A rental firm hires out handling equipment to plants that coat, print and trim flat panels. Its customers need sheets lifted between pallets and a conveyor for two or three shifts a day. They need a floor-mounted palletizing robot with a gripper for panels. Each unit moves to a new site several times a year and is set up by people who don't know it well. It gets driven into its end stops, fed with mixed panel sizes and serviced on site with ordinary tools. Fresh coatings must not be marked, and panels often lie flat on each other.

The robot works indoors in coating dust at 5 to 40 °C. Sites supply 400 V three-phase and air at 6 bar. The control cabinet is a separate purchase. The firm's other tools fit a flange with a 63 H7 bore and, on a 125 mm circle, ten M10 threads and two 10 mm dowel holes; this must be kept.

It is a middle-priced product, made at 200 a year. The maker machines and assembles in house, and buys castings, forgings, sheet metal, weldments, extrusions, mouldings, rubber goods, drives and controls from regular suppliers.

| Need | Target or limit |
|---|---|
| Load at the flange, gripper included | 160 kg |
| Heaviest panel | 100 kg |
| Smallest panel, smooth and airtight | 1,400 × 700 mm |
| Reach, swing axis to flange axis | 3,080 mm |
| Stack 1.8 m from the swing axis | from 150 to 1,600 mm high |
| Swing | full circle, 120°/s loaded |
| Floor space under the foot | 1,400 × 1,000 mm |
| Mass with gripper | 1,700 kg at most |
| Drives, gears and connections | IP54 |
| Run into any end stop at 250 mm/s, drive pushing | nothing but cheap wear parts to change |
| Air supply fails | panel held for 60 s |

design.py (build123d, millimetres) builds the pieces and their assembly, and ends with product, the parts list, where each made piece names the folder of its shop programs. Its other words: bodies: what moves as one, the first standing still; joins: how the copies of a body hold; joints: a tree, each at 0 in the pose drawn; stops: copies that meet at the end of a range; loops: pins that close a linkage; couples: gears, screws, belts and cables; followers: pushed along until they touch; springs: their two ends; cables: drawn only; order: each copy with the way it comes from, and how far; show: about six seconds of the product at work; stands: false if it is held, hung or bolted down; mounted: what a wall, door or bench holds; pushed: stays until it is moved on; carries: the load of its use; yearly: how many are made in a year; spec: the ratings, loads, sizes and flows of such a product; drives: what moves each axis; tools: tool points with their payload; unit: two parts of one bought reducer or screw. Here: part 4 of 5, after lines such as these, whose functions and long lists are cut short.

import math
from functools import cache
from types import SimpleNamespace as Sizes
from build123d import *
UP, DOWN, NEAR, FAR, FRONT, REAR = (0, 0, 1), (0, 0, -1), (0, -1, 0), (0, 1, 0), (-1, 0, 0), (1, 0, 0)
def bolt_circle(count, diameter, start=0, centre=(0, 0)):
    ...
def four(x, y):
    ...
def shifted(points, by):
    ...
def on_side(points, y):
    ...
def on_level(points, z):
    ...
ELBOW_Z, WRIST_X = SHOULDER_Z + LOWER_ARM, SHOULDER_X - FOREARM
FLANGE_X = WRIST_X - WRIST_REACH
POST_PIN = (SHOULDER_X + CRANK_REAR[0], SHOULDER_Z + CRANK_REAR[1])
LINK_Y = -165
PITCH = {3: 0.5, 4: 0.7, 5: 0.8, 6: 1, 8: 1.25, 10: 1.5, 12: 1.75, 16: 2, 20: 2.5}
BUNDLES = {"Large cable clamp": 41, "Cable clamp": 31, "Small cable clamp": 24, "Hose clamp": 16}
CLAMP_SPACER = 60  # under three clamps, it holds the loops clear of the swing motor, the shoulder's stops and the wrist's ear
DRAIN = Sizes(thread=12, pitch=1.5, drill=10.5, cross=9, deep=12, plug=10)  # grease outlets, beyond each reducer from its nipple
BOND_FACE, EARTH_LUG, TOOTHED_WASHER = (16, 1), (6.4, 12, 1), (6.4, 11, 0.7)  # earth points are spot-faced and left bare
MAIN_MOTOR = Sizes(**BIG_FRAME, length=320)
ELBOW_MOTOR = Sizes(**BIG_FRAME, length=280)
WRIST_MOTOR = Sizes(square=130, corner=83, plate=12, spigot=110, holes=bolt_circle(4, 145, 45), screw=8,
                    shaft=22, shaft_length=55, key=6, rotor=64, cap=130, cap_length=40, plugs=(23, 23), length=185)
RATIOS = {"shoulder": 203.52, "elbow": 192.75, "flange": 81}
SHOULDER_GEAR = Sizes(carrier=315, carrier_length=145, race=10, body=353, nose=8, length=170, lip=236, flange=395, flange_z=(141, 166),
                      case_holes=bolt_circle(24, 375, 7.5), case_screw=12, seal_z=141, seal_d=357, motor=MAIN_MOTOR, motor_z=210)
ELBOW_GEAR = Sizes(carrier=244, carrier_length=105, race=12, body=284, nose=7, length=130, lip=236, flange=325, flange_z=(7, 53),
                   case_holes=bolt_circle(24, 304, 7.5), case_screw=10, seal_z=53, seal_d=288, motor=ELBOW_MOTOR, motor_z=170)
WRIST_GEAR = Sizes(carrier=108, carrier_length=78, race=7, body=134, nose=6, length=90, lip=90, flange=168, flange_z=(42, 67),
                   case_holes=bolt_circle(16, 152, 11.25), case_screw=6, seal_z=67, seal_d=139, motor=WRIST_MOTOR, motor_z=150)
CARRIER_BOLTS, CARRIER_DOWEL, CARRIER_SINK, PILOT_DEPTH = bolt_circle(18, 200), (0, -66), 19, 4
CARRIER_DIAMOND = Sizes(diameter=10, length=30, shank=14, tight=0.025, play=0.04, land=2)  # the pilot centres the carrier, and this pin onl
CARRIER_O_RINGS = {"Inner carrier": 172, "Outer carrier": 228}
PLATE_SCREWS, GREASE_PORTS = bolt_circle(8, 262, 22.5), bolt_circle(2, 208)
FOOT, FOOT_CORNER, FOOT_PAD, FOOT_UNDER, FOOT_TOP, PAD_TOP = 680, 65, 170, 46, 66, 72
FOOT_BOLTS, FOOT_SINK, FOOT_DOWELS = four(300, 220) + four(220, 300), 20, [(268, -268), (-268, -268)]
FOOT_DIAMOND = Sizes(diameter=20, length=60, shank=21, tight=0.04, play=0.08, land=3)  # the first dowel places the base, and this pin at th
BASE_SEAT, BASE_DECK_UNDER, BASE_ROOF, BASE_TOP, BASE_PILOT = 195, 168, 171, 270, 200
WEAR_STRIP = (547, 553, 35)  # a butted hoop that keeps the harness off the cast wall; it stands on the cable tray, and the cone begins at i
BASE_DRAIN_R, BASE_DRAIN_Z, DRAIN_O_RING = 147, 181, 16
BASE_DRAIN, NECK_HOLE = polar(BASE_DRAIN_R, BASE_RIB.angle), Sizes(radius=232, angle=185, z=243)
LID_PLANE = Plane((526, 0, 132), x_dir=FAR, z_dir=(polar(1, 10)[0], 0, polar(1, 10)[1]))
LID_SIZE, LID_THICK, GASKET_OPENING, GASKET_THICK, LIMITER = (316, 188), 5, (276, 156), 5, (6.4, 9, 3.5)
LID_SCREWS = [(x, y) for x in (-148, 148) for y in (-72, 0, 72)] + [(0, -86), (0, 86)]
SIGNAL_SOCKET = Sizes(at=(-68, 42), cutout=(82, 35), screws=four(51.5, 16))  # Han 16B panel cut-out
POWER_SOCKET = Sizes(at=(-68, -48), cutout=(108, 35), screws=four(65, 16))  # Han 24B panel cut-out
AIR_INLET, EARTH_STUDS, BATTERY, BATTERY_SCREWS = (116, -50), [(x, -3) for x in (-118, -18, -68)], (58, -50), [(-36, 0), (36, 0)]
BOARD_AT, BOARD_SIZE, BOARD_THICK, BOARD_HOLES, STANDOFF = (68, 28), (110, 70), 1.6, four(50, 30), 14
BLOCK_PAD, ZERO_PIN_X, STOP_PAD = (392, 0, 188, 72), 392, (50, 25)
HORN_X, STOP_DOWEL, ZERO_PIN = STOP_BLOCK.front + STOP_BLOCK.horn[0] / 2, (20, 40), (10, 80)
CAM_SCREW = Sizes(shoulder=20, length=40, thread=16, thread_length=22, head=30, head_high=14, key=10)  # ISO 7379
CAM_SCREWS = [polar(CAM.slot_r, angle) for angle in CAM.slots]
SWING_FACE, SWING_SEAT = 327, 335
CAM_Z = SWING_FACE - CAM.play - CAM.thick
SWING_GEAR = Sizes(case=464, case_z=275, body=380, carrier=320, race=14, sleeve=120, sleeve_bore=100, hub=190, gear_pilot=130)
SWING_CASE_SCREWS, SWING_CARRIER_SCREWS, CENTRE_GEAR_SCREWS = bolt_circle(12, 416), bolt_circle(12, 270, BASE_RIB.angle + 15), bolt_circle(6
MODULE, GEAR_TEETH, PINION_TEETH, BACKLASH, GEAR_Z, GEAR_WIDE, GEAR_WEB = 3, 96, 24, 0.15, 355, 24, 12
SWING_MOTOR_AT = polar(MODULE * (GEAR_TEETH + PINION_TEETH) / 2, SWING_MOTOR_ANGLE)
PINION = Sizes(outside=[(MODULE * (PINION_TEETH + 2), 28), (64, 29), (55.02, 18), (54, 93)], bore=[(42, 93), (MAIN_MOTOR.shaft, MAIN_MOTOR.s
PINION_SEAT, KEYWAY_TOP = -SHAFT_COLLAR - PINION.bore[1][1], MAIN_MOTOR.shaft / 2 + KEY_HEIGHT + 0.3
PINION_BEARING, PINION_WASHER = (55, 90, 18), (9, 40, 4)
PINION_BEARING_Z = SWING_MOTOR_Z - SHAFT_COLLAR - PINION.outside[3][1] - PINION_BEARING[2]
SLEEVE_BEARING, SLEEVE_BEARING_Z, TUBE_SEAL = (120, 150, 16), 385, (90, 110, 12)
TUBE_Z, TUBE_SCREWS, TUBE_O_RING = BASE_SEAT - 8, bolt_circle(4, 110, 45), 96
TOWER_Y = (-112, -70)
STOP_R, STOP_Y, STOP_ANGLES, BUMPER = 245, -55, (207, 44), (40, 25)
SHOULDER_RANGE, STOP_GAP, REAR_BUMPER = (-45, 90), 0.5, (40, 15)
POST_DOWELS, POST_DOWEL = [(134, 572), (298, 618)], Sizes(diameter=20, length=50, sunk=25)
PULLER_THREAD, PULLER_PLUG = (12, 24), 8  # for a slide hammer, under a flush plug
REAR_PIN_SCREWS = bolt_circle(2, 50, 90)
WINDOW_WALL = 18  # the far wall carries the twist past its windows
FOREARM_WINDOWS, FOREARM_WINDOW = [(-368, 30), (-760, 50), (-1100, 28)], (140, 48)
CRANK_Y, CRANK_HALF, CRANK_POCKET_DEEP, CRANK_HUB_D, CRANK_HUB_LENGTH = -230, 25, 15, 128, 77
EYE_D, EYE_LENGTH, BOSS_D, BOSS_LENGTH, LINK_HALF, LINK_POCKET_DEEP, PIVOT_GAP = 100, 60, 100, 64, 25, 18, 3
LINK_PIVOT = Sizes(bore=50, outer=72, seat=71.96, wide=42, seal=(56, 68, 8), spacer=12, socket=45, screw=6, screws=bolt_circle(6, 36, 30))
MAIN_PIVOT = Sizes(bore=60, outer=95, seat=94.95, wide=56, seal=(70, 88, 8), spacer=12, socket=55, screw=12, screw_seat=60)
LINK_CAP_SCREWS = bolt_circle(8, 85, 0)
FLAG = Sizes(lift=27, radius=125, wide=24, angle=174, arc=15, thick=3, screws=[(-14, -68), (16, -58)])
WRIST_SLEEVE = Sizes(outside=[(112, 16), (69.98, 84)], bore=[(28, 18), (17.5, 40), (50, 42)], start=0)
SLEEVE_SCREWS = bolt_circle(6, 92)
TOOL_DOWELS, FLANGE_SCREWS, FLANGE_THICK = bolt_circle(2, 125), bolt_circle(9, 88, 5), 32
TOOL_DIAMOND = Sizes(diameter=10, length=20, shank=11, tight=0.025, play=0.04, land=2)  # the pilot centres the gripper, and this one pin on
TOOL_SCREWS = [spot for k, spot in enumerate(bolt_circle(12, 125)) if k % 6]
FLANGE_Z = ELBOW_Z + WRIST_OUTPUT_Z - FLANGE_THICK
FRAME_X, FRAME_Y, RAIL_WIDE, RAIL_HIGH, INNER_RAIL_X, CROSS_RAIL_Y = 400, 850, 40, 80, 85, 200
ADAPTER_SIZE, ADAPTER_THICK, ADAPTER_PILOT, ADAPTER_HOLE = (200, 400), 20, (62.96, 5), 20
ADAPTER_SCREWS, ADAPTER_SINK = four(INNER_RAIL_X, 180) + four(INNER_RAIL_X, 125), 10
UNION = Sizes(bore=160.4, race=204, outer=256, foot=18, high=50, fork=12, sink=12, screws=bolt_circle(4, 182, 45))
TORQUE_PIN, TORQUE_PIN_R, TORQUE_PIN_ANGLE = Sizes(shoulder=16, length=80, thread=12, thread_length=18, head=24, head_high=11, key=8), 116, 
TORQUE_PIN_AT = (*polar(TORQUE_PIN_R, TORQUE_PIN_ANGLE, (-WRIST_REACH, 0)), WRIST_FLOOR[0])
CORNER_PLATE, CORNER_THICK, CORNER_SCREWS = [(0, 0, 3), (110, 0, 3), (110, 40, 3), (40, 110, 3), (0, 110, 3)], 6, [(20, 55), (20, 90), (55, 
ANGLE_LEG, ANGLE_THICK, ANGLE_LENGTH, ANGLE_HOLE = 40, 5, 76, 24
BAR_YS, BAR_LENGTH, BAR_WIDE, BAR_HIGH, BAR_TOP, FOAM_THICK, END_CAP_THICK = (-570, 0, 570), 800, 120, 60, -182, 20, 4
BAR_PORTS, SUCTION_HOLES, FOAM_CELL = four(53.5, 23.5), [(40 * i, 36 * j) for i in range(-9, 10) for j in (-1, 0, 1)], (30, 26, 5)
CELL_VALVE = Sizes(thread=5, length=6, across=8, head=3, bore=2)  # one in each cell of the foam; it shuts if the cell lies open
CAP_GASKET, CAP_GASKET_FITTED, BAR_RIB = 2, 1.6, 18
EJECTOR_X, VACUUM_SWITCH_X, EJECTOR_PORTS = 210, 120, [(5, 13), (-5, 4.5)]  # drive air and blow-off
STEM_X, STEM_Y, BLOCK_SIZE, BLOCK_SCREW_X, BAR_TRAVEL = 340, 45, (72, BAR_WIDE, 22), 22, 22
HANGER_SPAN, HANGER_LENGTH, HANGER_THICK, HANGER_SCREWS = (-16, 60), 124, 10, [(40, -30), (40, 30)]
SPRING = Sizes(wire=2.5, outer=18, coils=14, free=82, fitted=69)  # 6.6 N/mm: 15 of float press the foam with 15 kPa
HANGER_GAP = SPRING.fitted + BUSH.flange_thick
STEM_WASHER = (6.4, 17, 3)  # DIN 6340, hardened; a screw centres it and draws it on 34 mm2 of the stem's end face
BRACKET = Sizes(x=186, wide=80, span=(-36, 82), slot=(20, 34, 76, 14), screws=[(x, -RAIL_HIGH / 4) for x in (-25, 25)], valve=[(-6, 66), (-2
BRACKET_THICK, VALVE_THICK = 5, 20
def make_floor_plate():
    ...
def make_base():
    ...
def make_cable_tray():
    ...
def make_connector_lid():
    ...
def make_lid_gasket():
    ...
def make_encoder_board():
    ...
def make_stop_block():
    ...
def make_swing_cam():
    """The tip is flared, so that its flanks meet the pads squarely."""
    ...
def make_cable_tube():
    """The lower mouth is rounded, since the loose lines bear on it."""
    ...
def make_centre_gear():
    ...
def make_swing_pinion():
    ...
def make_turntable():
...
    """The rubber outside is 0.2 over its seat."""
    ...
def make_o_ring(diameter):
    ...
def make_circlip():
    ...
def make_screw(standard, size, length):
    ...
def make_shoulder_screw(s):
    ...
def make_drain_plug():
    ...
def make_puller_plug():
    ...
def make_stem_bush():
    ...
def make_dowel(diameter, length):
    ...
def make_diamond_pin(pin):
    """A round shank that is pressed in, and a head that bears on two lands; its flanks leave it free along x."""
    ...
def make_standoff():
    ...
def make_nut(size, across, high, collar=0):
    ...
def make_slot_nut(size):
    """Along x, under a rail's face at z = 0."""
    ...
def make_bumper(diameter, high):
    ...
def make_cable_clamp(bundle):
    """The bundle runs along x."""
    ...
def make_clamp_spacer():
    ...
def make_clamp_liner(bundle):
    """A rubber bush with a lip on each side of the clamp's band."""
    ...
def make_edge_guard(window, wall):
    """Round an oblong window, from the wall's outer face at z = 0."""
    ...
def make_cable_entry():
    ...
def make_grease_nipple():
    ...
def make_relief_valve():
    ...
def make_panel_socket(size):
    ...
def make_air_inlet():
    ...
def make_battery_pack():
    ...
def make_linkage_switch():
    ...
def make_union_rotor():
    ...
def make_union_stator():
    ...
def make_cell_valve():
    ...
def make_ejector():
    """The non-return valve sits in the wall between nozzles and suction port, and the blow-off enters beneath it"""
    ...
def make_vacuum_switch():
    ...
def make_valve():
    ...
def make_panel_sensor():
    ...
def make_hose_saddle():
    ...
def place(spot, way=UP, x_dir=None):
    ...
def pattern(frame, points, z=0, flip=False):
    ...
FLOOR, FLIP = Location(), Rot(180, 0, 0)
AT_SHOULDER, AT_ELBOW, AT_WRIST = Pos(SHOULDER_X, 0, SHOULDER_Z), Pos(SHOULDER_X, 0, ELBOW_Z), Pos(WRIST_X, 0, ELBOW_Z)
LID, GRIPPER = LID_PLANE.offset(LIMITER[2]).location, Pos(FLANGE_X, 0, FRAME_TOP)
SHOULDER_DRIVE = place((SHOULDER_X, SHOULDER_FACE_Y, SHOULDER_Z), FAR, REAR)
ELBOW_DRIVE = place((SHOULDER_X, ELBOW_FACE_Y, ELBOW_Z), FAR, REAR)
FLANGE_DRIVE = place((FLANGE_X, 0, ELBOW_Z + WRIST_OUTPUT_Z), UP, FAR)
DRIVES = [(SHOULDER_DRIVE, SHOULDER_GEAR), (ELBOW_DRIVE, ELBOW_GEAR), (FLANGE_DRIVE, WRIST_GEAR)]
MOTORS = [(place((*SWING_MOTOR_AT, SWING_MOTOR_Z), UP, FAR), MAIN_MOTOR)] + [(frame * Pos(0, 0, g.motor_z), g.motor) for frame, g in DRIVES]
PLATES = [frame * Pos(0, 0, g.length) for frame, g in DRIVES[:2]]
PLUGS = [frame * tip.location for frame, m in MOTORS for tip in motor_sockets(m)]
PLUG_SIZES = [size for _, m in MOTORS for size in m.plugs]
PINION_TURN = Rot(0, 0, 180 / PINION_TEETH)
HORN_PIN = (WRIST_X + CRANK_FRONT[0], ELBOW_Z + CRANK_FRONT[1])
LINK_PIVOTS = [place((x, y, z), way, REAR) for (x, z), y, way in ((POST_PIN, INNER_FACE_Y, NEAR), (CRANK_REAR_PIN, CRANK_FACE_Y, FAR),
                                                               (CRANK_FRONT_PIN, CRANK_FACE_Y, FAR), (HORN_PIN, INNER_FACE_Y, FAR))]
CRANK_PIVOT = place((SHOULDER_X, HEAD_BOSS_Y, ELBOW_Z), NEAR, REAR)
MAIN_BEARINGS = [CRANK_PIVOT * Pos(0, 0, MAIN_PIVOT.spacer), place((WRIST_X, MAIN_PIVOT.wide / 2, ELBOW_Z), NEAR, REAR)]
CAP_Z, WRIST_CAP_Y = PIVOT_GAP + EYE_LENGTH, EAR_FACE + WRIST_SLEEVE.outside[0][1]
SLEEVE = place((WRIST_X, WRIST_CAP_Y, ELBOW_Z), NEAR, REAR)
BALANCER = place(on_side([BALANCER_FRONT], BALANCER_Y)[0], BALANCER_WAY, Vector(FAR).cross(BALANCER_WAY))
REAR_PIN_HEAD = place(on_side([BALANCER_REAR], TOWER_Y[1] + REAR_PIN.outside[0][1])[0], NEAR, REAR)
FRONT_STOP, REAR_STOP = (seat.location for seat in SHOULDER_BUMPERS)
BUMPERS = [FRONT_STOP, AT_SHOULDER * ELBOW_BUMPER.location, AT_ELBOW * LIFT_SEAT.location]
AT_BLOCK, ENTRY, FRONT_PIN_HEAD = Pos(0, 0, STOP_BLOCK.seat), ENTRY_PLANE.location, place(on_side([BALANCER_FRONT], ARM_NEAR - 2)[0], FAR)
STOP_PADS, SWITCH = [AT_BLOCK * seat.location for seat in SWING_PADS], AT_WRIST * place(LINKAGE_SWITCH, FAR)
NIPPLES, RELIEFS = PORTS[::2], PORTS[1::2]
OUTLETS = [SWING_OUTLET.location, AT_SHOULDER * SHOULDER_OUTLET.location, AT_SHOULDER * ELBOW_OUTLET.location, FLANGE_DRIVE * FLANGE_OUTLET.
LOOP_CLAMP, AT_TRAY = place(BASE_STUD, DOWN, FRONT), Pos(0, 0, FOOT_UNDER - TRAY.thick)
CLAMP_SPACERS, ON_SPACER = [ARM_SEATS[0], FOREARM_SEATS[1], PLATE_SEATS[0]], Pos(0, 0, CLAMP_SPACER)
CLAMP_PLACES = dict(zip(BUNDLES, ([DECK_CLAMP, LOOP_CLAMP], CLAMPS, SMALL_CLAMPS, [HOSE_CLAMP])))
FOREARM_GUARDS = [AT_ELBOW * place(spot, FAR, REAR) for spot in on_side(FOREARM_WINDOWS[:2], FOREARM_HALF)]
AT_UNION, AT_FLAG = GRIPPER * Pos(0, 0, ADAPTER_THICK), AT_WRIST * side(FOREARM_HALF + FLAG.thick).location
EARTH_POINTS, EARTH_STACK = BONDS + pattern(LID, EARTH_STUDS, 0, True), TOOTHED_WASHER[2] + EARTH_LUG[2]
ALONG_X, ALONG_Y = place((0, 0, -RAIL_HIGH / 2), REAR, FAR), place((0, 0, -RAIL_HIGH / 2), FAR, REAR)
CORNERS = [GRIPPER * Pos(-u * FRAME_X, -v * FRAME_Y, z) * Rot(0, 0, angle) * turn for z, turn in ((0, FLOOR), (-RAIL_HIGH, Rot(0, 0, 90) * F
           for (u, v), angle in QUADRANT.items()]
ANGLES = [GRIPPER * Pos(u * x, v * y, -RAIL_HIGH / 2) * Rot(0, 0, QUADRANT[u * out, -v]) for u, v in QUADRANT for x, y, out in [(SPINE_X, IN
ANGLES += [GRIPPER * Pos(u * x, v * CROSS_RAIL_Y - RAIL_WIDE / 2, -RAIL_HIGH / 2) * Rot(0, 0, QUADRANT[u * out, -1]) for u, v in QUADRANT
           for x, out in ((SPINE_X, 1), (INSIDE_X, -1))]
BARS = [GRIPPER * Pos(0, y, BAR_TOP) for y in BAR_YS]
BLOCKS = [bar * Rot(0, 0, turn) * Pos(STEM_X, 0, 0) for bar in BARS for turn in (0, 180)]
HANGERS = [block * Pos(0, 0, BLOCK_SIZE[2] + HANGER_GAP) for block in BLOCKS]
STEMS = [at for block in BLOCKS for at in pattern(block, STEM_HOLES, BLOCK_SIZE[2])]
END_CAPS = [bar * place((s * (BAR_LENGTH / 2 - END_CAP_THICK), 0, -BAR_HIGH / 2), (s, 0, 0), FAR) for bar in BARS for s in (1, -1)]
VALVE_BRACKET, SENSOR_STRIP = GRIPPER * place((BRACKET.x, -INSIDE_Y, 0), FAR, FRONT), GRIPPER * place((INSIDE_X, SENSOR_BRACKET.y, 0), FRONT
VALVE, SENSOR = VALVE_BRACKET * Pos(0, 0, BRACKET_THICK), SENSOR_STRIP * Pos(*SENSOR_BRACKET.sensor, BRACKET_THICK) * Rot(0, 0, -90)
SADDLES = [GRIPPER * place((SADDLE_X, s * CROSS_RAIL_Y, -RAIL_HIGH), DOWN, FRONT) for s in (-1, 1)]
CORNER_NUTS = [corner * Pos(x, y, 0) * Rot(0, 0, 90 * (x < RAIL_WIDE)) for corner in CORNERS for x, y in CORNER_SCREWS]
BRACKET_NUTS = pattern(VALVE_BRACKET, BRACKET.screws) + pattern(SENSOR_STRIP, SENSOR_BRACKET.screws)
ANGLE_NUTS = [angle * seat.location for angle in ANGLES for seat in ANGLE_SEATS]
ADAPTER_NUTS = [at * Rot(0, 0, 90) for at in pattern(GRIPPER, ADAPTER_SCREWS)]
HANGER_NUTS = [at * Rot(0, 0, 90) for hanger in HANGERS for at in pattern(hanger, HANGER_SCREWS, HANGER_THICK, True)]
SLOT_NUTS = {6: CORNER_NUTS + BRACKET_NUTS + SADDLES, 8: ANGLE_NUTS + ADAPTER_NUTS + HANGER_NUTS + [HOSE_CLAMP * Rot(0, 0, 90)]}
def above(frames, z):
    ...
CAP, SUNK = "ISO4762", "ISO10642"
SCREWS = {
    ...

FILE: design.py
    "Shoulder case screw": (CAP, 12, 45, pattern(SHOULDER_DRIVE, SHOULDER_GEAR.case_holes, SHOULDER_GEAR.flange_z[1])),
    "Shoulder carrier bolt": (CAP, 16, 150, pattern(SHOULDER_DRIVE, CARRIER_BOLTS, SHOULDER_GEAR.carrier_length - CARRIER_SINK)),
    "Elbow case screw": (CAP, 10, 55, pattern(ELBOW_DRIVE, ELBOW_GEAR.case_holes, ELBOW_GEAR.flange_z[0] + 11, True)),
    "Elbow carrier bolt": (CAP, 16, 110, pattern(ELBOW_DRIVE, CARRIER_BOLTS, ELBOW_GEAR.carrier_length - CARRIER_SINK)),
    "Wrist case screw": (CAP, 6, 40, pattern(FLANGE_DRIVE, WRIST_GEAR.case_holes, WRIST_GEAR.flange_z[0], True)),
    "Flange screw": (CAP, 10, 30, pattern(Pos(FLANGE_X, 0, FLANGE_Z), FLANGE_SCREWS, 17, True)),
    "Tool screw": (CAP, 10, 25, pattern(GRIPPER, TOOL_SCREWS, 10.5, True)),
    "Link pin screw": (CAP, 6, 25, [at for pivot in LINK_PIVOTS for at in pattern(pivot, LINK_PIVOT.screws, -LINK_PIVOT.socket - 12, True)]),
    "Link cap screw": (CAP, 4, 12, [at for pivot in LINK_PIVOTS for at in pattern(pivot, LINK_CAP_SCREWS, CAP_Z + 4)]),
    "Crank pin screw": (CAP, 12, 130, above([CRANK_PIVOT], MAIN_PIVOT.screw_seat)),
    "Sleeve screw": (CAP, 6, 25, pattern(SLEEVE, SLEEVE_SCREWS, 7, True)),
    "Wrist shaft screw": (CAP, 16, 70, pattern(SLEEVE, [(0, 0)], WRIST_SLEEVE.bore[0][1], True)),
    "Rear pin screw": (CAP, 8, 25, pattern(REAR_PIN_HEAD, REAR_PIN_SCREWS, 0, True)),
    "Front pin set screw": ("ISO4026", 10, 20, [AT_SHOULDER * place(SET_SCREW_AT, DOWN)]),
    "Adapter screw": (CAP, 8, 20, above(ADAPTER_NUTS, ADAPTER_THICK - ADAPTER_SINK)),
    "Union screw": (CAP, 6, 50, pattern(AT_UNION, UNION.screws, UNION.high - UNION.sink)),
    "Flag screw": ("ISO7380", 5, 12, pattern(AT_FLAG, FLAG.screws, 0, True)),
    "Angle screw": (CAP, 8, 16, above(ANGLE_NUTS, ANGLE_THICK)),
    "Corner screw": (SUNK, 6, 16, above(CORNER_NUTS, CORNER_THICK)),
    "Hanger screw": (CAP, 8, 20, above(HANGER_NUTS, HANGER_THICK)),
    "Bracket screw": (CAP, 6, 16, above(BRACKET_NUTS, BRACKET_THICK)),
    "Sensor screw": (CAP, 6, 12, above([SENSOR], 6)),
    "Saddle screw": (CAP, 6, 16, above(SADDLES, 6)),
    "Valve screw": (CAP, 4, 25, pattern(VALVE, BRACKET.valve, VALVE_THICK)),
    "Stem screw": (SUNK, 6, 16, [at * FLIP for at in above(STEMS, -BLOCK_SIZE[2])]),
    "Washer screw": (CAP, 6, 16, above(STEMS, HANGER_GAP + HANGER_THICK + STEM_WASHER[2])),
    "Block screw": (CAP, 6, 25, [at for block in BLOCKS for at in pattern(block, bolt_circle(2, 2 * BLOCK_SCREW_X), BLOCK_SIZE[2] - 7)]),
    "End cap screw": (SUNK, 4, 12, [at for cap in END_CAPS for at in pattern(cap, BAR_PORTS, END_CAP_THICK)]),
}


def screws(name):
    *kind, places = SCREWS[name]
    return each(places, make_screw(*kind))


def each(places, piece):
    return [at * piece for at in places]


def clamps(name, make):
    return each(CLAMP_PLACES[name], make(BUNDLES[name]))


def plugs(size):
    return each([at for at, own in zip(PLUGS, PLUG_SIZES) if own == size], make_motor_plug(size))


def motor_bearings(*motors):
    m = motors[0][1]
    return each([frame * Pos(0, 0, z) for frame, _ in motors for z in motor_bearing_zs(m)], make_ring(m.shaft, 2 * m.shaft, MOTOR_BEARING_WIDE))


def main_bearings(frame, g):
    _, first, second, wide = race_zs(g)
    return each([frame * Pos(0, 0, z) for z in (first, second)], make_ring(g.carrier, g.carrier + 2 * g.race, wide))


def output_seal(frame, g):
    return frame * Pos(0, 0, g.nose + 1) * make_lip_seal(g.carrier - RUN, g.carrier + 2 * g.race, 8, 1.2)


if __name__ == "__main__":
    link_race, main_race = ((p.bore, p.outer, p.wide) for p in (LINK_PIVOT, MAIN_PIVOT))
    main_motors, sunk = [frame for frame, _ in MOTORS[:2]], GROOVE_DEEP / 2
    carrier_grooves = above([SHOULDER_DRIVE, ELBOW_DRIVE], sunk)
    assembly = Compound(children=[
        FLOOR * make_floor_plate(),  # Floor plate-1
        FLOOR * make_base(),  # Base-1
        Pos(*FOOT_DOWELS[0], 8) * make_dowel(20, 60),  # Foot dowel-1
        Pos(*FOOT_DOWELS[1], 8) * make_diamond_pin(FOOT_DIAMOND),  # Foot diamond pin-1
        LID_PLANE.location * make_lid_gasket(),  # Lid gasket-1
        *each(pattern(LID_PLANE.location, LID_SCREWS), make_ring(*LIMITER)),  # Gasket limiter
        LID * make_connector_lid(),  # Connector lid-1
        LID * Pos(*SIGNAL_SOCKET.at, LID_THICK) * make_panel_socket(SIGNAL_SOCKET),  # Signal socket-1
        LID * Pos(*POWER_SOCKET.at, LID_THICK) * make_panel_socket(POWER_SOCKET),  # Power socket-1
        LID * Pos(*AIR_INLET, LID_THICK) * make_air_inlet(),  # Air inlet-1
        LID * Pos(*AIR_INLET, 0) * FLIP * make_nut(16, 22, 6),  # Air inlet nut-1
        *each(pattern(LID, EARTH_STUDS, LID_THICK), make_nut(6, 10, 5.2, 1.8)),  # Earth nut
        *each(EARTH_POINTS, make_ring(*TOOTHED_WASHER)),  # Toothed washer
        *each(above(EARTH_POINTS, TOOTHED_WASHER[2]), make_ring(*EARTH_LUG)),  # Earth lug
        ENTRY * make_cable_entry(),  # Cable entry-1
        AT_TRAY * make_cable_tray(),  # Cable tray-1
        Pos(0, 0, FOOT_UNDER) * make_ring(*WEAR_STRIP),  # Wear strip-1
        LID * Pos(*BATTERY, 0) * FLIP * make_battery_pack(),  # Battery pack-1
        *each(pattern(LID, shifted(BOARD_HOLES, BOARD_AT), LID_THICK, True), make_standoff()),  # Standoff
        LID * Pos(*BOARD_AT, LID_THICK - STANDOFF) * FLIP * make_encoder_board(),  # Encoder board-1
        AT_BLOCK * make_stop_block(),  # Stop block-1
        *each(STOP_PADS, make_bumper(*STOP_PAD)),  # Stop pad
        AT_BLOCK * Pos(HORN_X, 0, -STOP_DOWEL[1] / 2) * make_dowel(*STOP_DOWEL),  # Stop dowel-1
        AT_BLOCK * Pos(ZERO_PIN_X, 0, -18) * make_dowel(*ZERO_PIN),  # Zeroing pin-1
        FLOOR * make_swing_carrier(),  # Swing reducer carrier-1
        FLOOR * make_swing_case(),  # Swing reducer case-1
        FLOOR * make_swing_input_sleeve(),  # Swing reducer input-1
        *each([Pos(0, 0, z) for z in SWING_RACES], make_ring(SWING_GEAR.carrier, SWING_GEAR.carrier + 2 * SWING_GEAR.race, SWING_RACE_WIDE)),  # Swing reducer bearing
        Pos(0, 0, SWING_RACES[0] - 13) * make_lip_seal(SWING_GEAR.carrier - RUN, SWING_GEAR.carrier + 2 * SWING_GEAR.race, 10, 1.5),  # Swing reducer seal-1
        Pos(0, 0, SWING_SEAT - sunk) * make_o_ring(SWING_O_RING),  # Swing O-ring-1
        Pos(0, 0, TUBE_Z) * make_cable_tube(),  # Cable tube-1
        Pos(0, 0, TUBE_Z + sunk) * make_o_ring(TUBE_O_RING),  # Tube O-ring-1
        Pos(*BASE_DRAIN, BASE_SEAT + sunk) * make_o_ring(DRAIN_O_RING),  # Drain O-ring-1
        Pos(0, 0, GEAR_Z) * make_centre_gear(),  # Centre gear-1

        Pos(0, 0, SLEEVE_BEARING_Z) * make_bearing_ring(*SLEEVE_BEARING, True),  # Sleeve bearing inner-1
        Pos(0, 0, SLEEVE_BEARING_Z) * make_bearing_ring(*SLEEVE_BEARING, False),  # Sleeve bearing outer-1
        Pos(0, 0, SLEEVE_BEARING_Z + 18 + TUBE_SEAL[2]) * FLIP * make_lip_seal(*TUBE_SEAL),  # Tube seal-1
        MOTORS[0][0] * PINION_TURN * Pos(0, 0, PINION_SEAT - PINION.bore[0][1]) * make_swing_pinion(),  # Swing pinion-1
        MOTORS[0][0] * Pos(0, 0, PINION_SEAT) * FLIP * make_ring(*PINION_WASHER),  # Pinion washer-1
        Pos(*SWING_MOTOR_AT, PINION_BEARING_Z) * make_bearing_ring(*PINION_BEARING, True),  # Pinion bearing inner-1
        Pos(*SWING_MOTOR_AT, PINION_BEARING_Z) * make_bearing_ring(*PINION_BEARING, False),  # Pinion bearing outer-1
        FLOOR * make_turntable(),  # Turntable-1
        Pos(0, 0, CAM_Z) * make_swing_cam(),  # Swing cam-1
        *each(pattern(FLOOR, CAM_SCREWS, CAM_Z, True), make_shoulder_screw(CAM_SCREW)),  # Cam screw
        FLOOR * make_link_post(),  # Link post-1
        *each([place(spot, FAR) for spot in on_side(POST_DOWELS, TOWER_Y[1] - POST_DOWEL.sunk)], make_dowel(POST_DOWEL.diameter, POST_DOWEL.length)),  # Post dowel
        *each(BUMPERS, make_bumper(*BUMPER)),  # Bumper
        REAR_STOP * make_bumper(*REAR_BUMPER),  # Rear bumper-1
        *each(NIPPLES, make_grease_nipple()),  # Grease nipple
        *each(RELIEFS, make_relief_valve()),  # Relief valve
        *each(OUTLETS, make_drain_plug()),  # Drain plug
        *clamps("Large cable clamp", make_cable_clamp),  # Large cable clamp
        *clamps("Large cable clamp", make_clamp_liner),  # Large cable clamp liner
        *clamps("Cable clamp", make_cable_clamp),  # Cable clamp
        *clamps("Cable clamp", make_clamp_liner),  # Cable clamp liner
        *clamps("Small cable clamp", make_cable_clamp),  # Small cable clamp
        *clamps("Small cable clamp", make_clamp_liner),  # Small cable clamp liner
        *clamps("Hose clamp", make_cable_clamp),  # Hose clamp
        *clamps("Hose clamp", make_clamp_liner),  # Hose clamp liner
        *each(CLAMP_SPACERS, make_clamp_spacer()),  # Clamp spacer
        *each(FOREARM_GUARDS, make_edge_guard(FOREARM_WINDOW, WINDOW_WALL)),  # Forearm edge guard
        *each(main_motors, make_motor_stator(MAIN_MOTOR)),  # Main motor stator
        *each([main_motors[0] * PINION_TURN, main_motors[1]], make_motor_rotor(MAIN_MOTOR)),  # Main motor rotor
        *each(main_motors, make_motor_brake(MAIN_MOTOR)),  # Main motor brake
        *each(main_motors, make_motor_encoder(MAIN_MOTOR)),  # Main motor encoder
        *motor_bearings(*MOTORS[:2]),  # Main motor bearing
        MOTORS[2][0] * make_motor_stator(ELBOW_MOTOR),  # Elbow motor stator-1
        MOTORS[2][0] * make_motor_rotor(ELBOW_MOTOR),  # Elbow motor rotor-1
        MOTORS[2][0] * make_motor_brake(ELBOW_MOTOR),  # Elbow motor brake-1
        MOTORS[2][0] * make_motor_encoder(ELBOW_MOTOR),  # Elbow motor encoder-1
        *motor_bearings(MOTORS[2]),  # Elbow motor bearing
        MOTORS[3][0] * make_motor_stator(WRIST_MOTOR),  # Flange motor stator-1
        MOTORS[3][0] * make_motor_rotor(WRIST_MOTOR),  # Flange motor rotor-1
        MOTORS[3][0] * make_motor_brake(WRIST_MOTOR),  # Flange motor brake-1
        MOTORS[3][0] * make_motor_encoder(WRIST_MOTOR),  # Flange motor encoder-1
        *motor_bearings(MOTORS[3]),  # Flange motor bearing
        *each(above([frame for frame, _ in MOTORS], sunk), make_o_ring(MOTOR_O_RING)),  # Motor O-ring
        *plugs(40),  # M40 plug
        *plugs(23),  # M23 plug
        SHOULDER_DRIVE * make_reducer_case(SHOULDER_GEAR),  # Shoulder reducer case-1
        SHOULDER_DRIVE * make_reducer_carrier(SHOULDER_GEAR),  # Shoulder reducer carrier-1
        SHOULDER_DRIVE * make_input_gear(SHOULDER_GEAR),  # Shoulder reducer input-1
        *main_bearings(*DRIVES[0]),  # Shoulder reducer bearing
        output_seal(*DRIVES[0]),  # Shoulder reducer seal-1
        SHOULDER_DRIVE * Pos(0, 0, SHOULDER_GEAR.seal_z + sunk) * make_o_ring(SHOULDER_GEAR.seal_d),  # Shoulder O-ring-1
        ELBOW_DRIVE * make_reducer_case(ELBOW_GEAR),  # Elbow reducer case-1
        ELBOW_DRIVE * make_reducer_carrier(ELBOW_GEAR),  # Elbow reducer carrier-1
        ELBOW_DRIVE * make_input_gear(ELBOW_GEAR),  # Elbow reducer input-1
        *main_bearings(*DRIVES[1]),  # Elbow reducer bearing
        output_seal(*DRIVES[1]),  # Elbow reducer seal-1
        ELBOW_DRIVE * Pos(0, 0, ELBOW_GEAR.seal_z - sunk) * make_o_ring(ELBOW_GEAR.seal_d),  # Elbow O-ring-1
        FLANGE_DRIVE * make_reducer_case(WRIST_GEAR),  # Flange reducer case-1
        FLANGE_DRIVE * make_reducer_carrier(WRIST_GEAR),  # Flange reducer carrier-1
        FLANGE_DRIVE * make_input_gear(WRIST_GEAR),  # Flange reducer input-1
        *main_bearings(*DRIVES[2]),  # Flange reducer bearing
        output_seal(*DRIVES[2]),  # Flange reducer seal-1
        FLANGE_DRIVE * Pos(0, 0, WRIST_GEAR.seal_z - sunk) * make_o_ring(WRIST_GEAR.seal_d),  # Flange O-ring-1
        *each(PLATES, make_motor_plate()),  # Motor plate
        *each(above(PLATES, -sunk), make_o_ring(PLATE_O_RING)),  # Plate O-ring
        *each([at * FLIP for at in above(PLATES, 34)], make_lip_seal(50, 72, 12)),  # Input seal
        *each([frame * Pos(CARRIER_DOWEL[0], -CARRIER_DOWEL[1], -15) * Rot(0, 0, 90) for frame, _ in DRIVES[:2]], make_diamond_pin(CARRIER_DIAMOND)),  # Carrier dowel
        *each(carrier_grooves, make_o_ring(CARRIER_O_RINGS["Inner carrier"])),  # Inner carrier O-ring
        *each(carrier_grooves, make_o_ring(CARRIER_O_RINGS["Outer carrier"])),  # Outer carrier O-ring
        AT_SHOULDER * make_lower_arm(),  # Lower arm-1
        BALANCER * make_balancer_barrel(),  # Balancer barrel-1
        BALANCER * make_balancer_rod(),  # Balancer rod-1
        FRONT_PIN_HEAD * make_front_balancer_pin(),  # Front balancer pin-1
        FRONT_PIN_HEAD * make_puller_plug(),  # Puller plug-1
        REAR_PIN_HEAD * make_rear_balancer_pin(),  # Rear balancer pin-1
        AT_ELBOW * make_forearm(),  # Forearm-1
        AT_FLAG * make_switch_flag(),  # Switch flag-1
        AT_ELBOW * make_bell_crank(),  # Bell crank-1
        CRANK_PIVOT * make_crank_pin(),  # Crank pin-1
        CRANK_PIVOT * make_crank_spacer(),  # Crank spacer-1
        CRANK_PIVOT * Pos(0, 0, PIVOT_GAP + CRANK_HUB_LENGTH) * make_crank_cap(),  # Crank cap-1
        *each(MAIN_BEARINGS, make_bearing_ring(*main_race, True)),  # Pivot bearing inner
        *each(MAIN_BEARINGS, make_bearing_ring(*main_race, False)),  # Pivot bearing outer
        *each(above(MAIN_BEARINGS, MAIN_PIVOT.wide), make_circlip()),  # Circlip
        *each(above(MAIN_BEARINGS, -9), make_lip_seal(*MAIN_PIVOT.seal)),  # Pivot seal
        MAIN_BEARINGS[1] * Pos(0, 0, MAIN_PIVOT.wide + 16) * FLIP * make_lip_seal(MAIN_PIVOT.seal[0], MAIN_PIVOT.outer, 10),  # Wrist seal-1
        Pos(POST_PIN[0], LINK_Y, POST_PIN[1]) * make_rear_link(),  # Rear link-1
        Pos(HORN_PIN[0], LINK_Y, HORN_PIN[1]) * make_upper_link(),  # Upper link-1
        *each(LINK_PIVOTS, make_link_pin()),  # Link pin
        *each(LINK_PIVOTS, make_link_spacer()),  # Link spacer
        *each(above(LINK_PIVOTS, LINK_PIVOT.spacer), make_bearing_ring(*link_race, True)),  # Link bearing inner
        *each(above(LINK_PIVOTS, LINK_PIVOT.spacer), make_bearing_ring(*link_race, False)),  # Link bearing outer
        *each(above(LINK_PIVOTS, PIVOT_GAP), make_lip_seal(*LINK_PIVOT.seal)),  # Link seal
        *each(above(LINK_PIVOTS, CAP_Z), make_link_cap()),  # Link cap
        AT_WRIST * make_wrist_housing(),  # Wrist housing-1
        SWITCH * make_linkage_switch(),  # Linkage switch-1
        place((WRIST_X, -WRIST_CAP_Y - 1, ELBOW_Z), FAR) * make_wrist_shaft(),  # Wrist shaft-1
        SLEEVE * make_wrist_sleeve(),  # Wrist sleeve-1
        Pos(FLANGE_X, 0, FLANGE_Z) * make_tool_flange(),  # Tool flange-1
        GRIPPER * Pos(*TOOL_DOWELS[0], ADAPTER_THICK - 12) * make_diamond_pin(TOOL_DIAMOND),  # Tool dowel-1
        GRIPPER * make_adapter_plate(),  # Adapter plate-1
        AT_UNION * make_union_rotor(),  # Union rotor-1
        AT_UNION * make_union_stator(),  # Union stator-1
        AT_WRIST * place(TORQUE_PIN_AT, DOWN) * Pos(0, 0, TORQUE_PIN.length) * make_shoulder_screw(TORQUE_PIN),  # Torque pin-1
        *each([GRIPPER * Pos(s * (FRAME_X - RAIL_WIDE / 2), 0, 0) * ALONG_Y for s in (-1, 1)], make_outer_rail()),  # Outer rail
        *each([GRIPPER * Pos(s * INNER_RAIL_X, 0, 0) * ALONG_Y for s in (-1, 1)], make_inner_rail()),  # Inner rail
        *each([GRIPPER * Pos(0, s * (FRAME_Y - RAIL_WIDE / 2), 0) * ALONG_X for s in (-1, 1)], make_end_rail()),  # End rail
        *each([at * ALONG_X for at in pattern(GRIPPER, four((INSIDE_X + SPINE_X) / 2, CROSS_RAIL_Y))], make_cross_rail()),  # Cross rail
        *each(CORNERS, make_corner_plate()),  # Corner plate
        *each(ANGLES, make_frame_angle()),  # Frame angle
        *each(SLOT_NUTS[6], make_slot_nut(6)),  # Slot nut M6
        *each(SLOT_NUTS[8], make_slot_nut(8)),  # Slot nut M8
        *each(HANGERS, make_hanger_plate()),  # Hanger plate
        *each(STEMS, make_hanger_stem()),  # Hanger stem
        *each(STEMS, make_hanger_spring()),  # Hanger spring
        *each(above(STEMS, SPRING.fitted), make_stem_bush()),  # Stem bush
        *each(above(STEMS, HANGER_GAP + HANGER_THICK), make_ring(*STEM_WASHER)),  # Stem washer
        *each(BLOCKS, make_bar_block()),  # Bar block
        *each(above(BARS, -BAR_HIGH / 2), make_vacuum_bar()),  # Vacuum bar
        *each(above(END_CAPS, -CAP_GASKET_FITTED), make_end_cap_gasket()),  # End cap gasket
        *each(END_CAPS, make_bar_end_cap()),  # Bar end cap
        *each(above(BARS, -BAR_HIGH - FOAM_THICK), make_foam_pad()),  # Foam pad
        *each([at for bar in BARS for at in pattern(bar, SUCTION_HOLES, -BAR_HIGH, True)], make_cell_valve()),  # Cell valve
        *each([bar * Pos(EJECTOR_X, 0, 0) for bar in BARS], make_ejector()),  # Ejector
        *each([bar * Pos(VACUUM_SWITCH_X, 0, 0) for bar in BARS], make_vacuum_switch()),  # Vacuum switch
        VALVE_BRACKET * make_valve_bracket(),  # Valve bracket-1
        VALVE * make_valve(),  # Valve-1
        SENSOR_STRIP * make_sensor_bracket(),  # Sensor bracket-1
        SENSOR * make_panel_sensor(),  # Panel sensor-1
        *each(SADDLES, make_hose_saddle()),  # Hose saddle
        *screws("Foot bolt"),  # Foot bolt
        *screws("Lid screw"),  # Lid screw
        *screws("Socket screw"),  # Socket screw
        *screws("Battery screw"),  # Battery screw
        *screws("Board screw"),  # Board screw
        *screws("Earth screw"),  # Earth screw
        *screws("Bonding screw"),  # Bonding screw
        *screws("Tube screw"),  # Tube screw
        *screws("Stop block screw"),  # Stop block screw
        *screws("Entry screw"),  # Entry screw
        *screws("Tray screw"),  # Tray screw
        *screws("Swing carrier screw"),  # Swing carrier screw
        *screws("Swing case screw"),  # Swing case screw
        *screws("Centre gear screw"),  # Centre gear screw
        *screws("Pinion screw"),  # Pinion screw
        *screws("Input gear screw"),  # Input gear screw
        *screws("Motor screw"),  # Motor screw
        *screws("Flange motor screw"),  # Flange motor screw
        *screws("Plate screw"),  # Plate screw
        *screws("Post screw"),  # Post screw
        *screws("Shoulder case screw"),  # Shoulder case screw
        *screws("Shoulder carrier bolt"),  # Shoulder carrier bolt
        *screws("Elbow case screw"),  # Elbow case screw
        *screws("Elbow carrier bolt"),  # Elbow carrier bolt
        *screws("Wrist case screw"),  # Wrist case screw
        *screws("Flange screw"),  # Flange screw
        *screws("Tool screw"),  # Tool screw
        *screws("Link pin screw"),  # Link pin screw
        *screws("Link cap screw"),  # Link cap screw
        *screws("Crank pin screw"),  # Crank pin screw
        *screws("Sleeve screw"),  # Sleeve screw
        *screws("Wrist shaft screw"),  # Wrist shaft screw
        *screws("Rear pin screw"),  # Rear pin screw
        *screws("Front pin set screw"),  # Front pin set screw
        *screws("Adapter screw"),  # Adapter screw
        *screws("Union screw"),  # Union screw
        *screws("Flag screw"),  # Flag screw
        *screws("Angle screw"),  # Angle screw
        *screws("Corner screw"),  # Corner screw
        *screws("Hanger screw"),  # Hanger screw
        *screws("Bracket screw"),  # Bracket screw
        *screws("Sensor screw"),  # Sensor screw
        *screws("Saddle screw"),  # Saddle screw
        *screws("Valve screw"),  # Valve screw
        *screws("Stem screw"),  # Stem screw
        *screws("Washer screw"),  # Washer screw
        *screws("Block screw"),  # Block screw
        *screws("End cap screw"),  # End cap screw
    ])


# What the pieces are, and how they hold, move and go together

YELLOW, DARK, BLACK, ALU = "#f9cd0a paint", "#4b4c52 paint", "#2e2f35 paint", "aluminium"
IRON, STEEL, ALLOY, PROFILE, PLATE = "ductile iron", "steel C45", "alloy steel 42CrMo4", "aluminium 6063-T6", "aluminium 6061-T6"
# The iron is EN-GJS-500-7. Forearm and wrist are cast light, in temper T6, which spares the shoulder 1400 N m.
# The swing's peak torque gives +-65 MPa at the lower arm's foot and +-50 MPa at the forearm's windows.
LIGHT = "aluminium A356"
MADE = {
    "Floor plate": ("mild steel S235", DARK), "Base": (IRON, DARK), "Connector lid": ("mild steel S235", DARK), "Lid gasket": ("foam", "black rubber"),
    "Encoder board": ("FR4", "green plastic"),
    "Stop block": (ALLOY, DARK), "Swing cam": ("wear steel 450 HB", DARK), "Cable tube": (STEEL, "blackened steel"), "Turntable": (IRON, YELLOW), "Link post": (IRON, YELLOW),
    "Motor plate": (STEEL, BLACK), "Front balancer pin": (ALLOY, YELLOW), "Rear balancer pin": (ALLOY, "blackened steel"), "Lower arm": (IRON, YELLOW),
    "Forearm": (LIGHT, YELLOW), "Bell crank": (IRON, YELLOW), "Upper link": (IRON, DARK), "Rear link": (IRON, DARK), "Link pin": (ALLOY, "blackened steel"),
    "Crank pin": (ALLOY, "blackened steel"), "Link spacer": (STEEL, "blackened steel"), "Crank spacer": (STEEL, "blackened steel"), "Link cap": (STEEL, "zinc steel"),
    "Crank cap": (STEEL, YELLOW), "Wrist housing": (LIGHT, YELLOW), "Wrist shaft": (ALLOY, YELLOW), "Wrist sleeve": (ALLOY, YELLOW), "Tool flange": (STEEL, "blackened steel"),
    "Adapter plate": (PLATE, ALU), "Outer rail": (PROFILE, ALU), "Inner rail": (PROFILE, ALU), "End rail": (PROFILE, ALU), "Cross rail": (PROFILE, ALU),
    "Corner plate": (PLATE, ALU), "Frame angle": (PROFILE, ALU), "Hanger plate": (PLATE, ALU), "Hanger stem": ("stainless steel 420", "stainless steel"),
    "Hanger spring": ("stainless steel 304", "stainless steel"), "Bar block": (PLATE, ALU), "Vacuum bar": (PROFILE, ALU), "Bar end cap": (PLATE, ALU),
    "Foam pad": ("foam", "#3a3b42 rubber"), "Valve bracket": ("aluminium 5052-H32", ALU), "End cap gasket": ("rubber NBR", "black rubber"),
    "Sensor bracket": ("aluminium 5052-H32", ALU), "Switch flag": ("mild steel S235", YELLOW), "Cable tray": ("galvanised steel DX51D", "zinc steel"),
}


def threads(size, starts, way, length, male=False, pitch=None):
    return [{"male": male, "d": size, "pitch": pitch or PITCH[size], "from": list(start), "to": list(Vector(start) + Vector(way) * length)} for start in starts]


def bought(name, finish, grams, material="steel", **more):
    return {"bought": name, "finish": finish, "material": material, "grams": grams, **more}


def motor_pieces(title, m, rating, kilograms):
    power, encoder = (threads(size, [tip.origin], FRONT, PLUG_THREAD + 2, True, PLUG_PITCH[size]) for size, tip in zip(m.plugs, motor_sockets(m)))
    name = f"AC servo motor 400 V {rating} at 3000 rpm, 5000 rpm at most, with shaft seal, 24 V brake and absolute encoder"
    return {f"{title} motor stator": bought(name, BLACK, 590 * kilograms, threads=power),
            f"{title} motor rotor": bought(name, "steel", 280 * kilograms, threads=threads(8, [(0, 0, -m.shaft_length)], UP, 24)),
            f"{title} motor brake": bought(name, "zinc steel", 80 * kilograms),
            f"{title} motor encoder": bought(name, BLACK, 30 * kilograms, threads=encoder),
            f"{title} motor bearing": bought(name, "steel", 10 * kilograms)}


def reducer_pieces(title, name, kilograms, case=(), carrier=(), sleeve=()):
    return {f"{title} reducer case": bought(name, {"Flange": YELLOW, "Swing": DARK}.get(title, BLACK), 330 * kilograms, threads=list(case)),
            f"{title} reducer carrier": bought(name, "blackened steel", 620 * kilograms, threads=list(carrier)),
            f"{title} reducer input": bought(name, "steel", {"Swing": 7000, "Flange": 290}.get(title, 800), threads=list(sleeve)),
            f"{title} reducer bearing": bought(name, "steel", 15 * kilograms),
            f"{title} reducer seal": bought(name, "black rubber", 2 * kilograms, "rubber NBR")}


def clamp_pieces(title, bundle):
    name = f"two-part ring clamp with rubber liner for a {bundle} mm bundle, with M8 stud"
    return {title: bought(name, "blackened steel", 3 * bundle, threads=threads(8, ORIGIN, DOWN, 11, True)),
            f"{title} liner": bought(name, "black rubber", bundle // 3, "rubber EPDM")}


def lip_seal(bore, outer, wide, rubber="NBR"):
    return bought(f"radial lip seal DIN 3760 {bore} x {outer} x {wide}", "black rubber", outer // 2, f"rubber {rubber}")


ORIGIN, PLUG_PITCH = [(0, 0, 0)], {23: 1, 40: 1.5}
PIECES = {
    **{name: {"folder": name.lower().replace(" ", "_"), "material": material, "finish": finish} for name, (material, finish) in MADE.items()},
    # Blackened screws are of class 12.9 and zinc-plated ones of 8.8; the earth screws have toothed washers, and all others thread locker.
    **{name: {"bought": f"{standard} M{size}x{length}", "finish": "blackened steel" if size >= 10 or {"pin", "case", "gear"} & set(name.split()) else "zinc steel"}
       for name, (standard, size, length, _) in SCREWS.items()},
    **motor_pieces("Main", MAIN_MOTOR, "11.6 kW 37 Nm", 35),
    **motor_pieces("Elbow", ELBOW_MOTOR, "10 kW 32 Nm", 30),
    **motor_pieces("Flange", WRIST_MOTOR, "2.6 kW 8.3 Nm", 10),

    **reducer_pieces("Swing", "hollow cycloidal reducer 320C, 35.6:1", 85,
                     carrier=threads(16, on_level(SWING_CARRIER_SCREWS, BASE_SEAT), UP, 32) + threads(6, on_level(TUBE_SCREWS, TUBE_Z), UP, 12),
                     sleeve=threads(8, on_level(CENTRE_GEAR_SCREWS, GEAR_Z), DOWN, 16)),
    "Centre gear": bought(f"centre gear of the 320C, module {MODULE}, {GEAR_TEETH} teeth, case hardened 60 HRC, flanks ground to ISO 1328 grade 5", "steel", 6500),
    "Swing pinion": bought(f"keyed input pinion of the 320C, module {MODULE}, {PINION_TEETH} teeth, case hardened 60 HRC, flanks ground to ISO 1328 grade 5", "steel", 2000),
    **reducer_pieces("Shoulder", f"cycloidal reducer 700N, {RATIOS['shoulder']}:1", 102, case=threads(8, on_level(PLATE_SCREWS, SHOULDER_GEAR.length), DOWN, 18)),
    **reducer_pieces("Elbow", f"cycloidal reducer 500N, {RATIOS['elbow']}:1", 57, case=threads(8, on_level(PLATE_SCREWS, ELBOW_GEAR.length), DOWN, 18)),
    **reducer_pieces("Flange", f"cycloidal reducer 42N, {RATIOS['flange']}:1", 7,
                     carrier=threads(10, WRIST_CARRIER_THREADS, UP, 19) + threads(DRAIN.thread, ORIGIN, UP, DRAIN.deep, pitch=DRAIN.pitch)),
    **{f"{title} O-ring": {"bought": f"ORING {diameter - CORD}x{CORD}"} for title, diameter in (
        ("Swing", SWING_O_RING), ("Shoulder", SHOULDER_GEAR.seal_d), ("Elbow", ELBOW_GEAR.seal_d), ("Flange", WRIST_GEAR.seal_d), ("Motor", MOTOR_O_RING), ("Plate", PLATE_O_RING),
        ("Tube", TUBE_O_RING), ("Drain", DRAIN_O_RING), *CARRIER_O_RINGS.items())},
    # The tapered pairs only rock, and are greased for life.
    **{f"{title} bearing {half}": bought(name, "steel", grams) for half in ("inner", "outer") for title, name, grams in (
        ("Sleeve", "ball bearing 6824, 120 x 150 x 16", 270), ("Link", "tapered roller bearing pair 32910 DB, 50 x 72 x 42", 240),
        ("Pivot", "tapered roller bearing pair 32012 DB, 60 x 95 x 56", 680), ("Pinion", "ball bearing 6011-2RZ, 55 x 90 x 18", 190))},
    "Tube seal": lip_seal(*TUBE_SEAL), "Input seal": lip_seal(50, 72, 12, "FKM"), "Link seal": lip_seal(*LINK_PIVOT.seal), "Pivot seal": lip_seal(*MAIN_PIVOT.seal),
    "Wrist seal": lip_seal(MAIN_PIVOT.seal[0], MAIN_PIVOT.outer, 10),
    "Circlip": bought("circlip DIN 472 95 x 3", "blackened steel", 38, "spring steel", flexible=True),
    # The balancer is pinned in empty, and charged with the arm upright. Its thrust, the weight, the rear link's pull and the swing at full speed and
    # peak torque put 45.5 kN and 13 kN m at most on the shoulder reducer's bearings, which take 46 kN and 15 kN m.
    "Balancer barrel": bought("gas spring balancer 30 to 34 kN at 240 to 270 bar, stroke 170, with bearing eyes", "#e4e6ea paint", 9500),
    "Balancer rod": bought("gas spring balancer 30 to 34 kN at 240 to 270 bar, stroke 170, with bearing eyes", "chrome", 3000),
    "Foot dowel": {"bought": "ISO2338 20x60"},
    # Each diamond pin is pressed in with its lands square to the line from it to the pilot or the round dowel.
    **{name: bought(f"hardened and ground diamond dowel pin {pin.diameter} x {pin.length}, shank r6", "steel", grams)
       for name, pin, grams in (("Foot diamond pin", FOOT_DIAMOND, 96), ("Carrier dowel", CARRIER_DIAMOND, 13), ("Tool dowel", TOOL_DIAMOND, 9))},
    "Post dowel": bought(f"hardened dowel pin ISO 8734 {POST_DOWEL.diameter} m6 x {POST_DOWEL.length}", "steel", 121),
    "Stop dowel": {"bought": "ISO2338 20x40"}, "Zeroing pin": {"bought": "ISO2338 10x80", "finish": "blackened steel"},  # takes the gauge by which the swing is zeroed
    "Stem washer": bought("hardened washer DIN 6340 6.4 x 17 x 3", "blackened steel", 4.5), "Earth nut": {"bought": "ISO7040 M6"},
    **{name: bought(f"shoulder screw ISO 7379 {s.shoulder} x {s.length}, M{s.thread}", "blackened steel", grams, threads=threads(s.thread, [(0, 0, -s.length)], DOWN, s.thread_length, True))
       for name, s, grams in (("Cam screw", CAM_SCREW, 200), ("Torque pin", TORQUE_PIN, 175))},
    **{f"Union {half}": bought("through-bore rotary union with slip ring: one air way 10 bar, 12 circuits 24 V 2 A, 120 rpm, IP54, push-in ports and M12 plugs", ALU, grams, "aluminium")
       for half, grams in (("rotor", 2500), ("stator", 1500))},
    "Toothed washer": bought("toothed lock washer DIN 6798 A 6.4", "zinc steel", 0.3),
    "Stem bush": bought("flanged polymer plain bearing 10 x 12 x 10", "grey plastic", 0.7, "POM"),
    "Puller plug": bought("threaded blanking plug M12", "#f9cd0a plastic", 1, "PA6", threads=threads(PULLER_THREAD[0], ORIGIN, UP, PULLER_PLUG, True)),
    "Cable entry": bought("split cable entry plate IP54, with gasket and a grommet for each line", "black plastic", 100, "PA6"),
    "Wear strip": bought("UHMW-PE wear strip 35 x 3 with rounded edges, cut to length", "white plastic", 170, "UHMW-PE"),
    "Standoff": bought(f"blind self-clinching standoff M3 x {STANDOFF}", "zinc steel", 1, threads=threads(3, [(0, 0, STANDOFF)], DOWN, 8)),
    "Gasket limiter": bought("spacer sleeve 6.4 x 9 x 3.5", "zinc steel", 1), "Earth lug": bought("ring terminal M6 for 4 mm2", "tin", 0.7, "copper"),
    "Pinion washer": bought("shaft end washer 9 x 40 x 4", "blackened steel", 37),
    **{f"Slot nut M{size}": bought(f"T-slot nut with spring ball, slot 8, M{size}", "zinc steel", 16, threads=threads(size, [(0, 0, -1)], DOWN, 10)) for size in SLOT_NUTS},
    **{name: bought(f"polyurethane {kind} {diameter} x {high} with M8 stud", "black rubber", grams, "TPU", threads=threads(8, ORIGIN, DOWN, 14, True))
       for name, kind, (diameter, high), grams in (("Bumper", "bumper", BUMPER, 55), ("Rear bumper", "bumper", REAR_BUMPER, 40),
                                                   ("Stop pad", "buffer with steel strike face", STOP_PAD, 140))},
    **{piece: data for name, bundle in BUNDLES.items() for piece, data in clamp_pieces(name, bundle).items()},
    "Clamp spacer": bought(f"hexagon spacer M8 x {CLAMP_SPACER}, male and female", "zinc steel", 70,
                           threads=threads(8, ORIGIN, DOWN, 14, True) + threads(8, [(0, 0, CLAMP_SPACER)], DOWN, 14)),
    "Forearm edge guard": bought(f"self-gripping U edge trim for a {WINDOW_WALL} mm wall", "black rubber", 35, "rubber EPDM"),
    "Grease nipple": bought("grease nipple DIN 71412 A M6", "zinc steel", 3, threads=threads(6, ORIGIN, DOWN, 5.5, True)),
    "Relief valve": bought("grease relief fitting M6, opens at 0.3 bar", "zinc steel", 4, threads=threads(6, ORIGIN, DOWN, 5.5, True)),
    "Drain plug": bought("taper plug DIN 906 M12 x 1.5", "zinc steel", 7, threads=threads(DRAIN.thread, ORIGIN, DOWN, DRAIN.plug, True, DRAIN.pitch)),
    **{f"M{size} plug": bought(f"keyed M{size} cable plug 630 V {amps} A", "nickel", grams, "brass", threads=threads(size, ORIGIN, DOWN, PLUG_THREAD, pitch=PLUG_PITCH[size]))
       for size, amps, grams in ((23, 30, 70), (40, 70, 260))},  # the encoders' plugs have a signal insert in the same shell
    "Power socket": bought("modular panel socket Han 24B, six modules of two poles 690 V 70 A and earth, with levers", "zinc steel", 380, "aluminium"),
    "Signal socket": bought("panel socket Han 16B, 40 poles 10 A, with levers", "zinc steel", 230, "aluminium"),
    "Air inlet": bought("bulkhead push-in fitting M16 x 1.5 for 10 mm hose", "nickel", 55, "brass", threads=threads(16, ORIGIN, DOWN, 22, True, 1.5)),
    "Air inlet nut": bought("lock nut M16 x 1.5", "nickel", 10, "brass", threads=threads(16, ORIGIN, UP, 6, pitch=1.5)),
    "Battery pack": bought("primary encoder battery pack 3.6 V 5.2 Ah, fused, in its holder", "black plastic", 55, "ABS"),
    "Linkage switch": bought("inductive safety switch M12 x 1, 24 V, two channels, range 4 mm, off at metal", "blackened steel", 40,
                             threads=threads(12, ORIGIN, DOWN, 45, True, 1)),
    "Ejector": bought("multistage vacuum ejector 6 bar, 300 l/min, vacuum up to 0.85 bar, with non-return valve, blow-off port and sealed M16 x 1.5 suction port", ALU, 140, "aluminium",
                      threads=threads(16, ORIGIN, DOWN, 9, True, 1.5)),
    "Cell valve": bought("self-closing vacuum check valve, sealed M5: shuts at 4 l/min, then leaks 0.1 l/min", ALU, 0.6, "aluminium",
                         threads=threads(CELL_VALVE.thread, ORIGIN, DOWN, CELL_VALVE.length, True)),
    "Vacuum switch": bought("vacuum switch 24 V, sealed M5 port", "grey plastic", 12, "ABS", threads=threads(5, ORIGIN, DOWN, 8, True)),
    "Valve": bought("valve unit 24 V 2 W: bistable suction valve, blow-off valve, supply pressure switch, sensor junction, push-in ports, M12 plug", ALU, 130, "aluminium"),
    "Hose saddle": bought("flat hose and cable saddle for an M6 screw", "light grey plastic", 4, "PA6"),
    "Panel sensor": bought("diffuse photoelectric sensor 24 V", "grey plastic", 20, "ABS"),
}


def copies(name, first, last=None):
    """Copies first to last of a piece, or its first so many."""
    return [f"{name}-{k}" for k in (range(first, last + 1) if last else range(1, first + 1))]


def every(*names):
    return [copy for name in names for copy in copies(name, len(SCREWS[name][3]))]


def batch(name, size, k):
    return copies(name, size * (k - 1) + 1, size * k)


def motor_case(title, k=1):
    return [f"{title} motor {part}-{k}" for part in ("stator", "brake", "encoder")] + batch(f"{title} motor bearing", 2, k)


def motor_plugs(k):
    return [f"M{PLUG_SIZES[j]} plug-{PLUG_SIZES[:j + 1].count(PLUG_SIZES[j])}" for j in (2 * k - 2, 2 * k - 1)]


def carrier_seals(k):
    return [f"{title} O-ring-{k}" for title in CARRIER_O_RINGS]


def reducer_case(title):
    return [f"{title} reducer case-1", f"{title} reducer seal-1", *copies(f"{title} reducer bearing", 2)]


def grease_fittings(k):
    return [f"Grease nipple-{k}", f"Relief valve-{k}"]


def lined(name, *numbers):
    return [f"{name}{part}-{k}" for k in numbers for part in ("", " liner")]


def pin_side(k):
    return [f"Link pin-{k}", f"Link spacer-{k}", f"Link bearing inner-{k}", *batch("Link pin screw", 6, k)]


def eye_side(k):
    return [f"Link bearing outer-{k}", f"Link seal-{k}", f"Link cap-{k}", *batch("Link cap screw", 8, k)]


def hub_side(k):
    return [f"Pivot bearing outer-{k}", f"Pivot seal-{k}", f"Circlip-{k}"]


def plate_side(k):
    return [f"Motor plate-{k}", f"Plate O-ring-{k}", f"Input seal-{k}", *batch("Plate screw", 8, k), *grease_fittings(k + 1), *lined("Cable clamp", k),
            *batch("Motor screw", 4, k + 1), f"Motor O-ring-{k + 1}", *motor_plugs(k + 1)]


BAR_NUMBERS = (1, 2, 3)
BODIES = {
    "base": ["Floor plate-1", "Base-1"],
    "turntable": ["Turntable-1", *copies("Cam screw", 2), "Link post-1", *copies("Post dowel", 2), "Bumper-1", "Rear bumper-1", *grease_fittings(1), *lined("Large cable clamp", 1),
                  *reducer_case("Swing"), "Swing O-ring-1", "Sleeve bearing outer-1", "Tube seal-1", *motor_case("Main", 1), *batch("Motor screw", 4, 1), "Motor O-ring-1", *motor_plugs(1),
                  *reducer_case("Shoulder"), "Shoulder O-ring-1", *motor_case("Main", 2), *plate_side(1), "Clamp spacer-3", "Rear balancer pin-1", *pin_side(1),
                  "Pinion bearing outer-1", *every("Swing case screw", "Post screw", "Shoulder case screw", "Rear pin screw")],
    "cam": ["Swing cam-1"],
    "centre gear": ["Centre gear-1", "Swing reducer input-1", "Sleeve bearing inner-1", *every("Centre gear screw")],
    "swing rotor": ["Main motor rotor-1", "Swing pinion-1", "Pinion bearing inner-1", "Pinion washer-1", "Pinion screw-1"],
    "shoulder rotor": ["Main motor rotor-2", "Shoulder reducer input-1", "Input gear screw-1"],
    "lower arm": ["Lower arm-1", "Shoulder reducer carrier-1", "Elbow reducer carrier-1", *copies("Carrier dowel", 2), "Front balancer pin-1", "Bumper-2", "Clamp spacer-1", "Crank pin-1",
                  "Crank spacer-1", "Pivot bearing inner-1", *lined("Cable clamp", 3, 4), *carrier_seals(1), *carrier_seals(2), "Earth lug-2", "Bonding screw-2",
                  "Toothed washer-2", "Puller plug-1", *copies("Drain plug", 2, 3), *every("Shoulder carrier bolt", "Elbow carrier bolt", "Crank pin screw", "Front pin set screw")],
    "balancer barrel": ["Balancer barrel-1"],
    "balancer rod": ["Balancer rod-1"],
    "forearm": ["Forearm-1", *reducer_case("Elbow"), "Elbow O-ring-1", *motor_case("Elbow"), *plate_side(2), *hub_side(2), "Wrist seal-1", *lined("Small cable clamp", 1, 2),
                "Clamp spacer-2", *copies("Forearm edge guard", 2), "Switch flag-1", *every("Elbow case screw", "Flag screw")],
    "elbow rotor": ["Elbow motor rotor-1", "Elbow reducer input-1", "Input gear screw-2"],
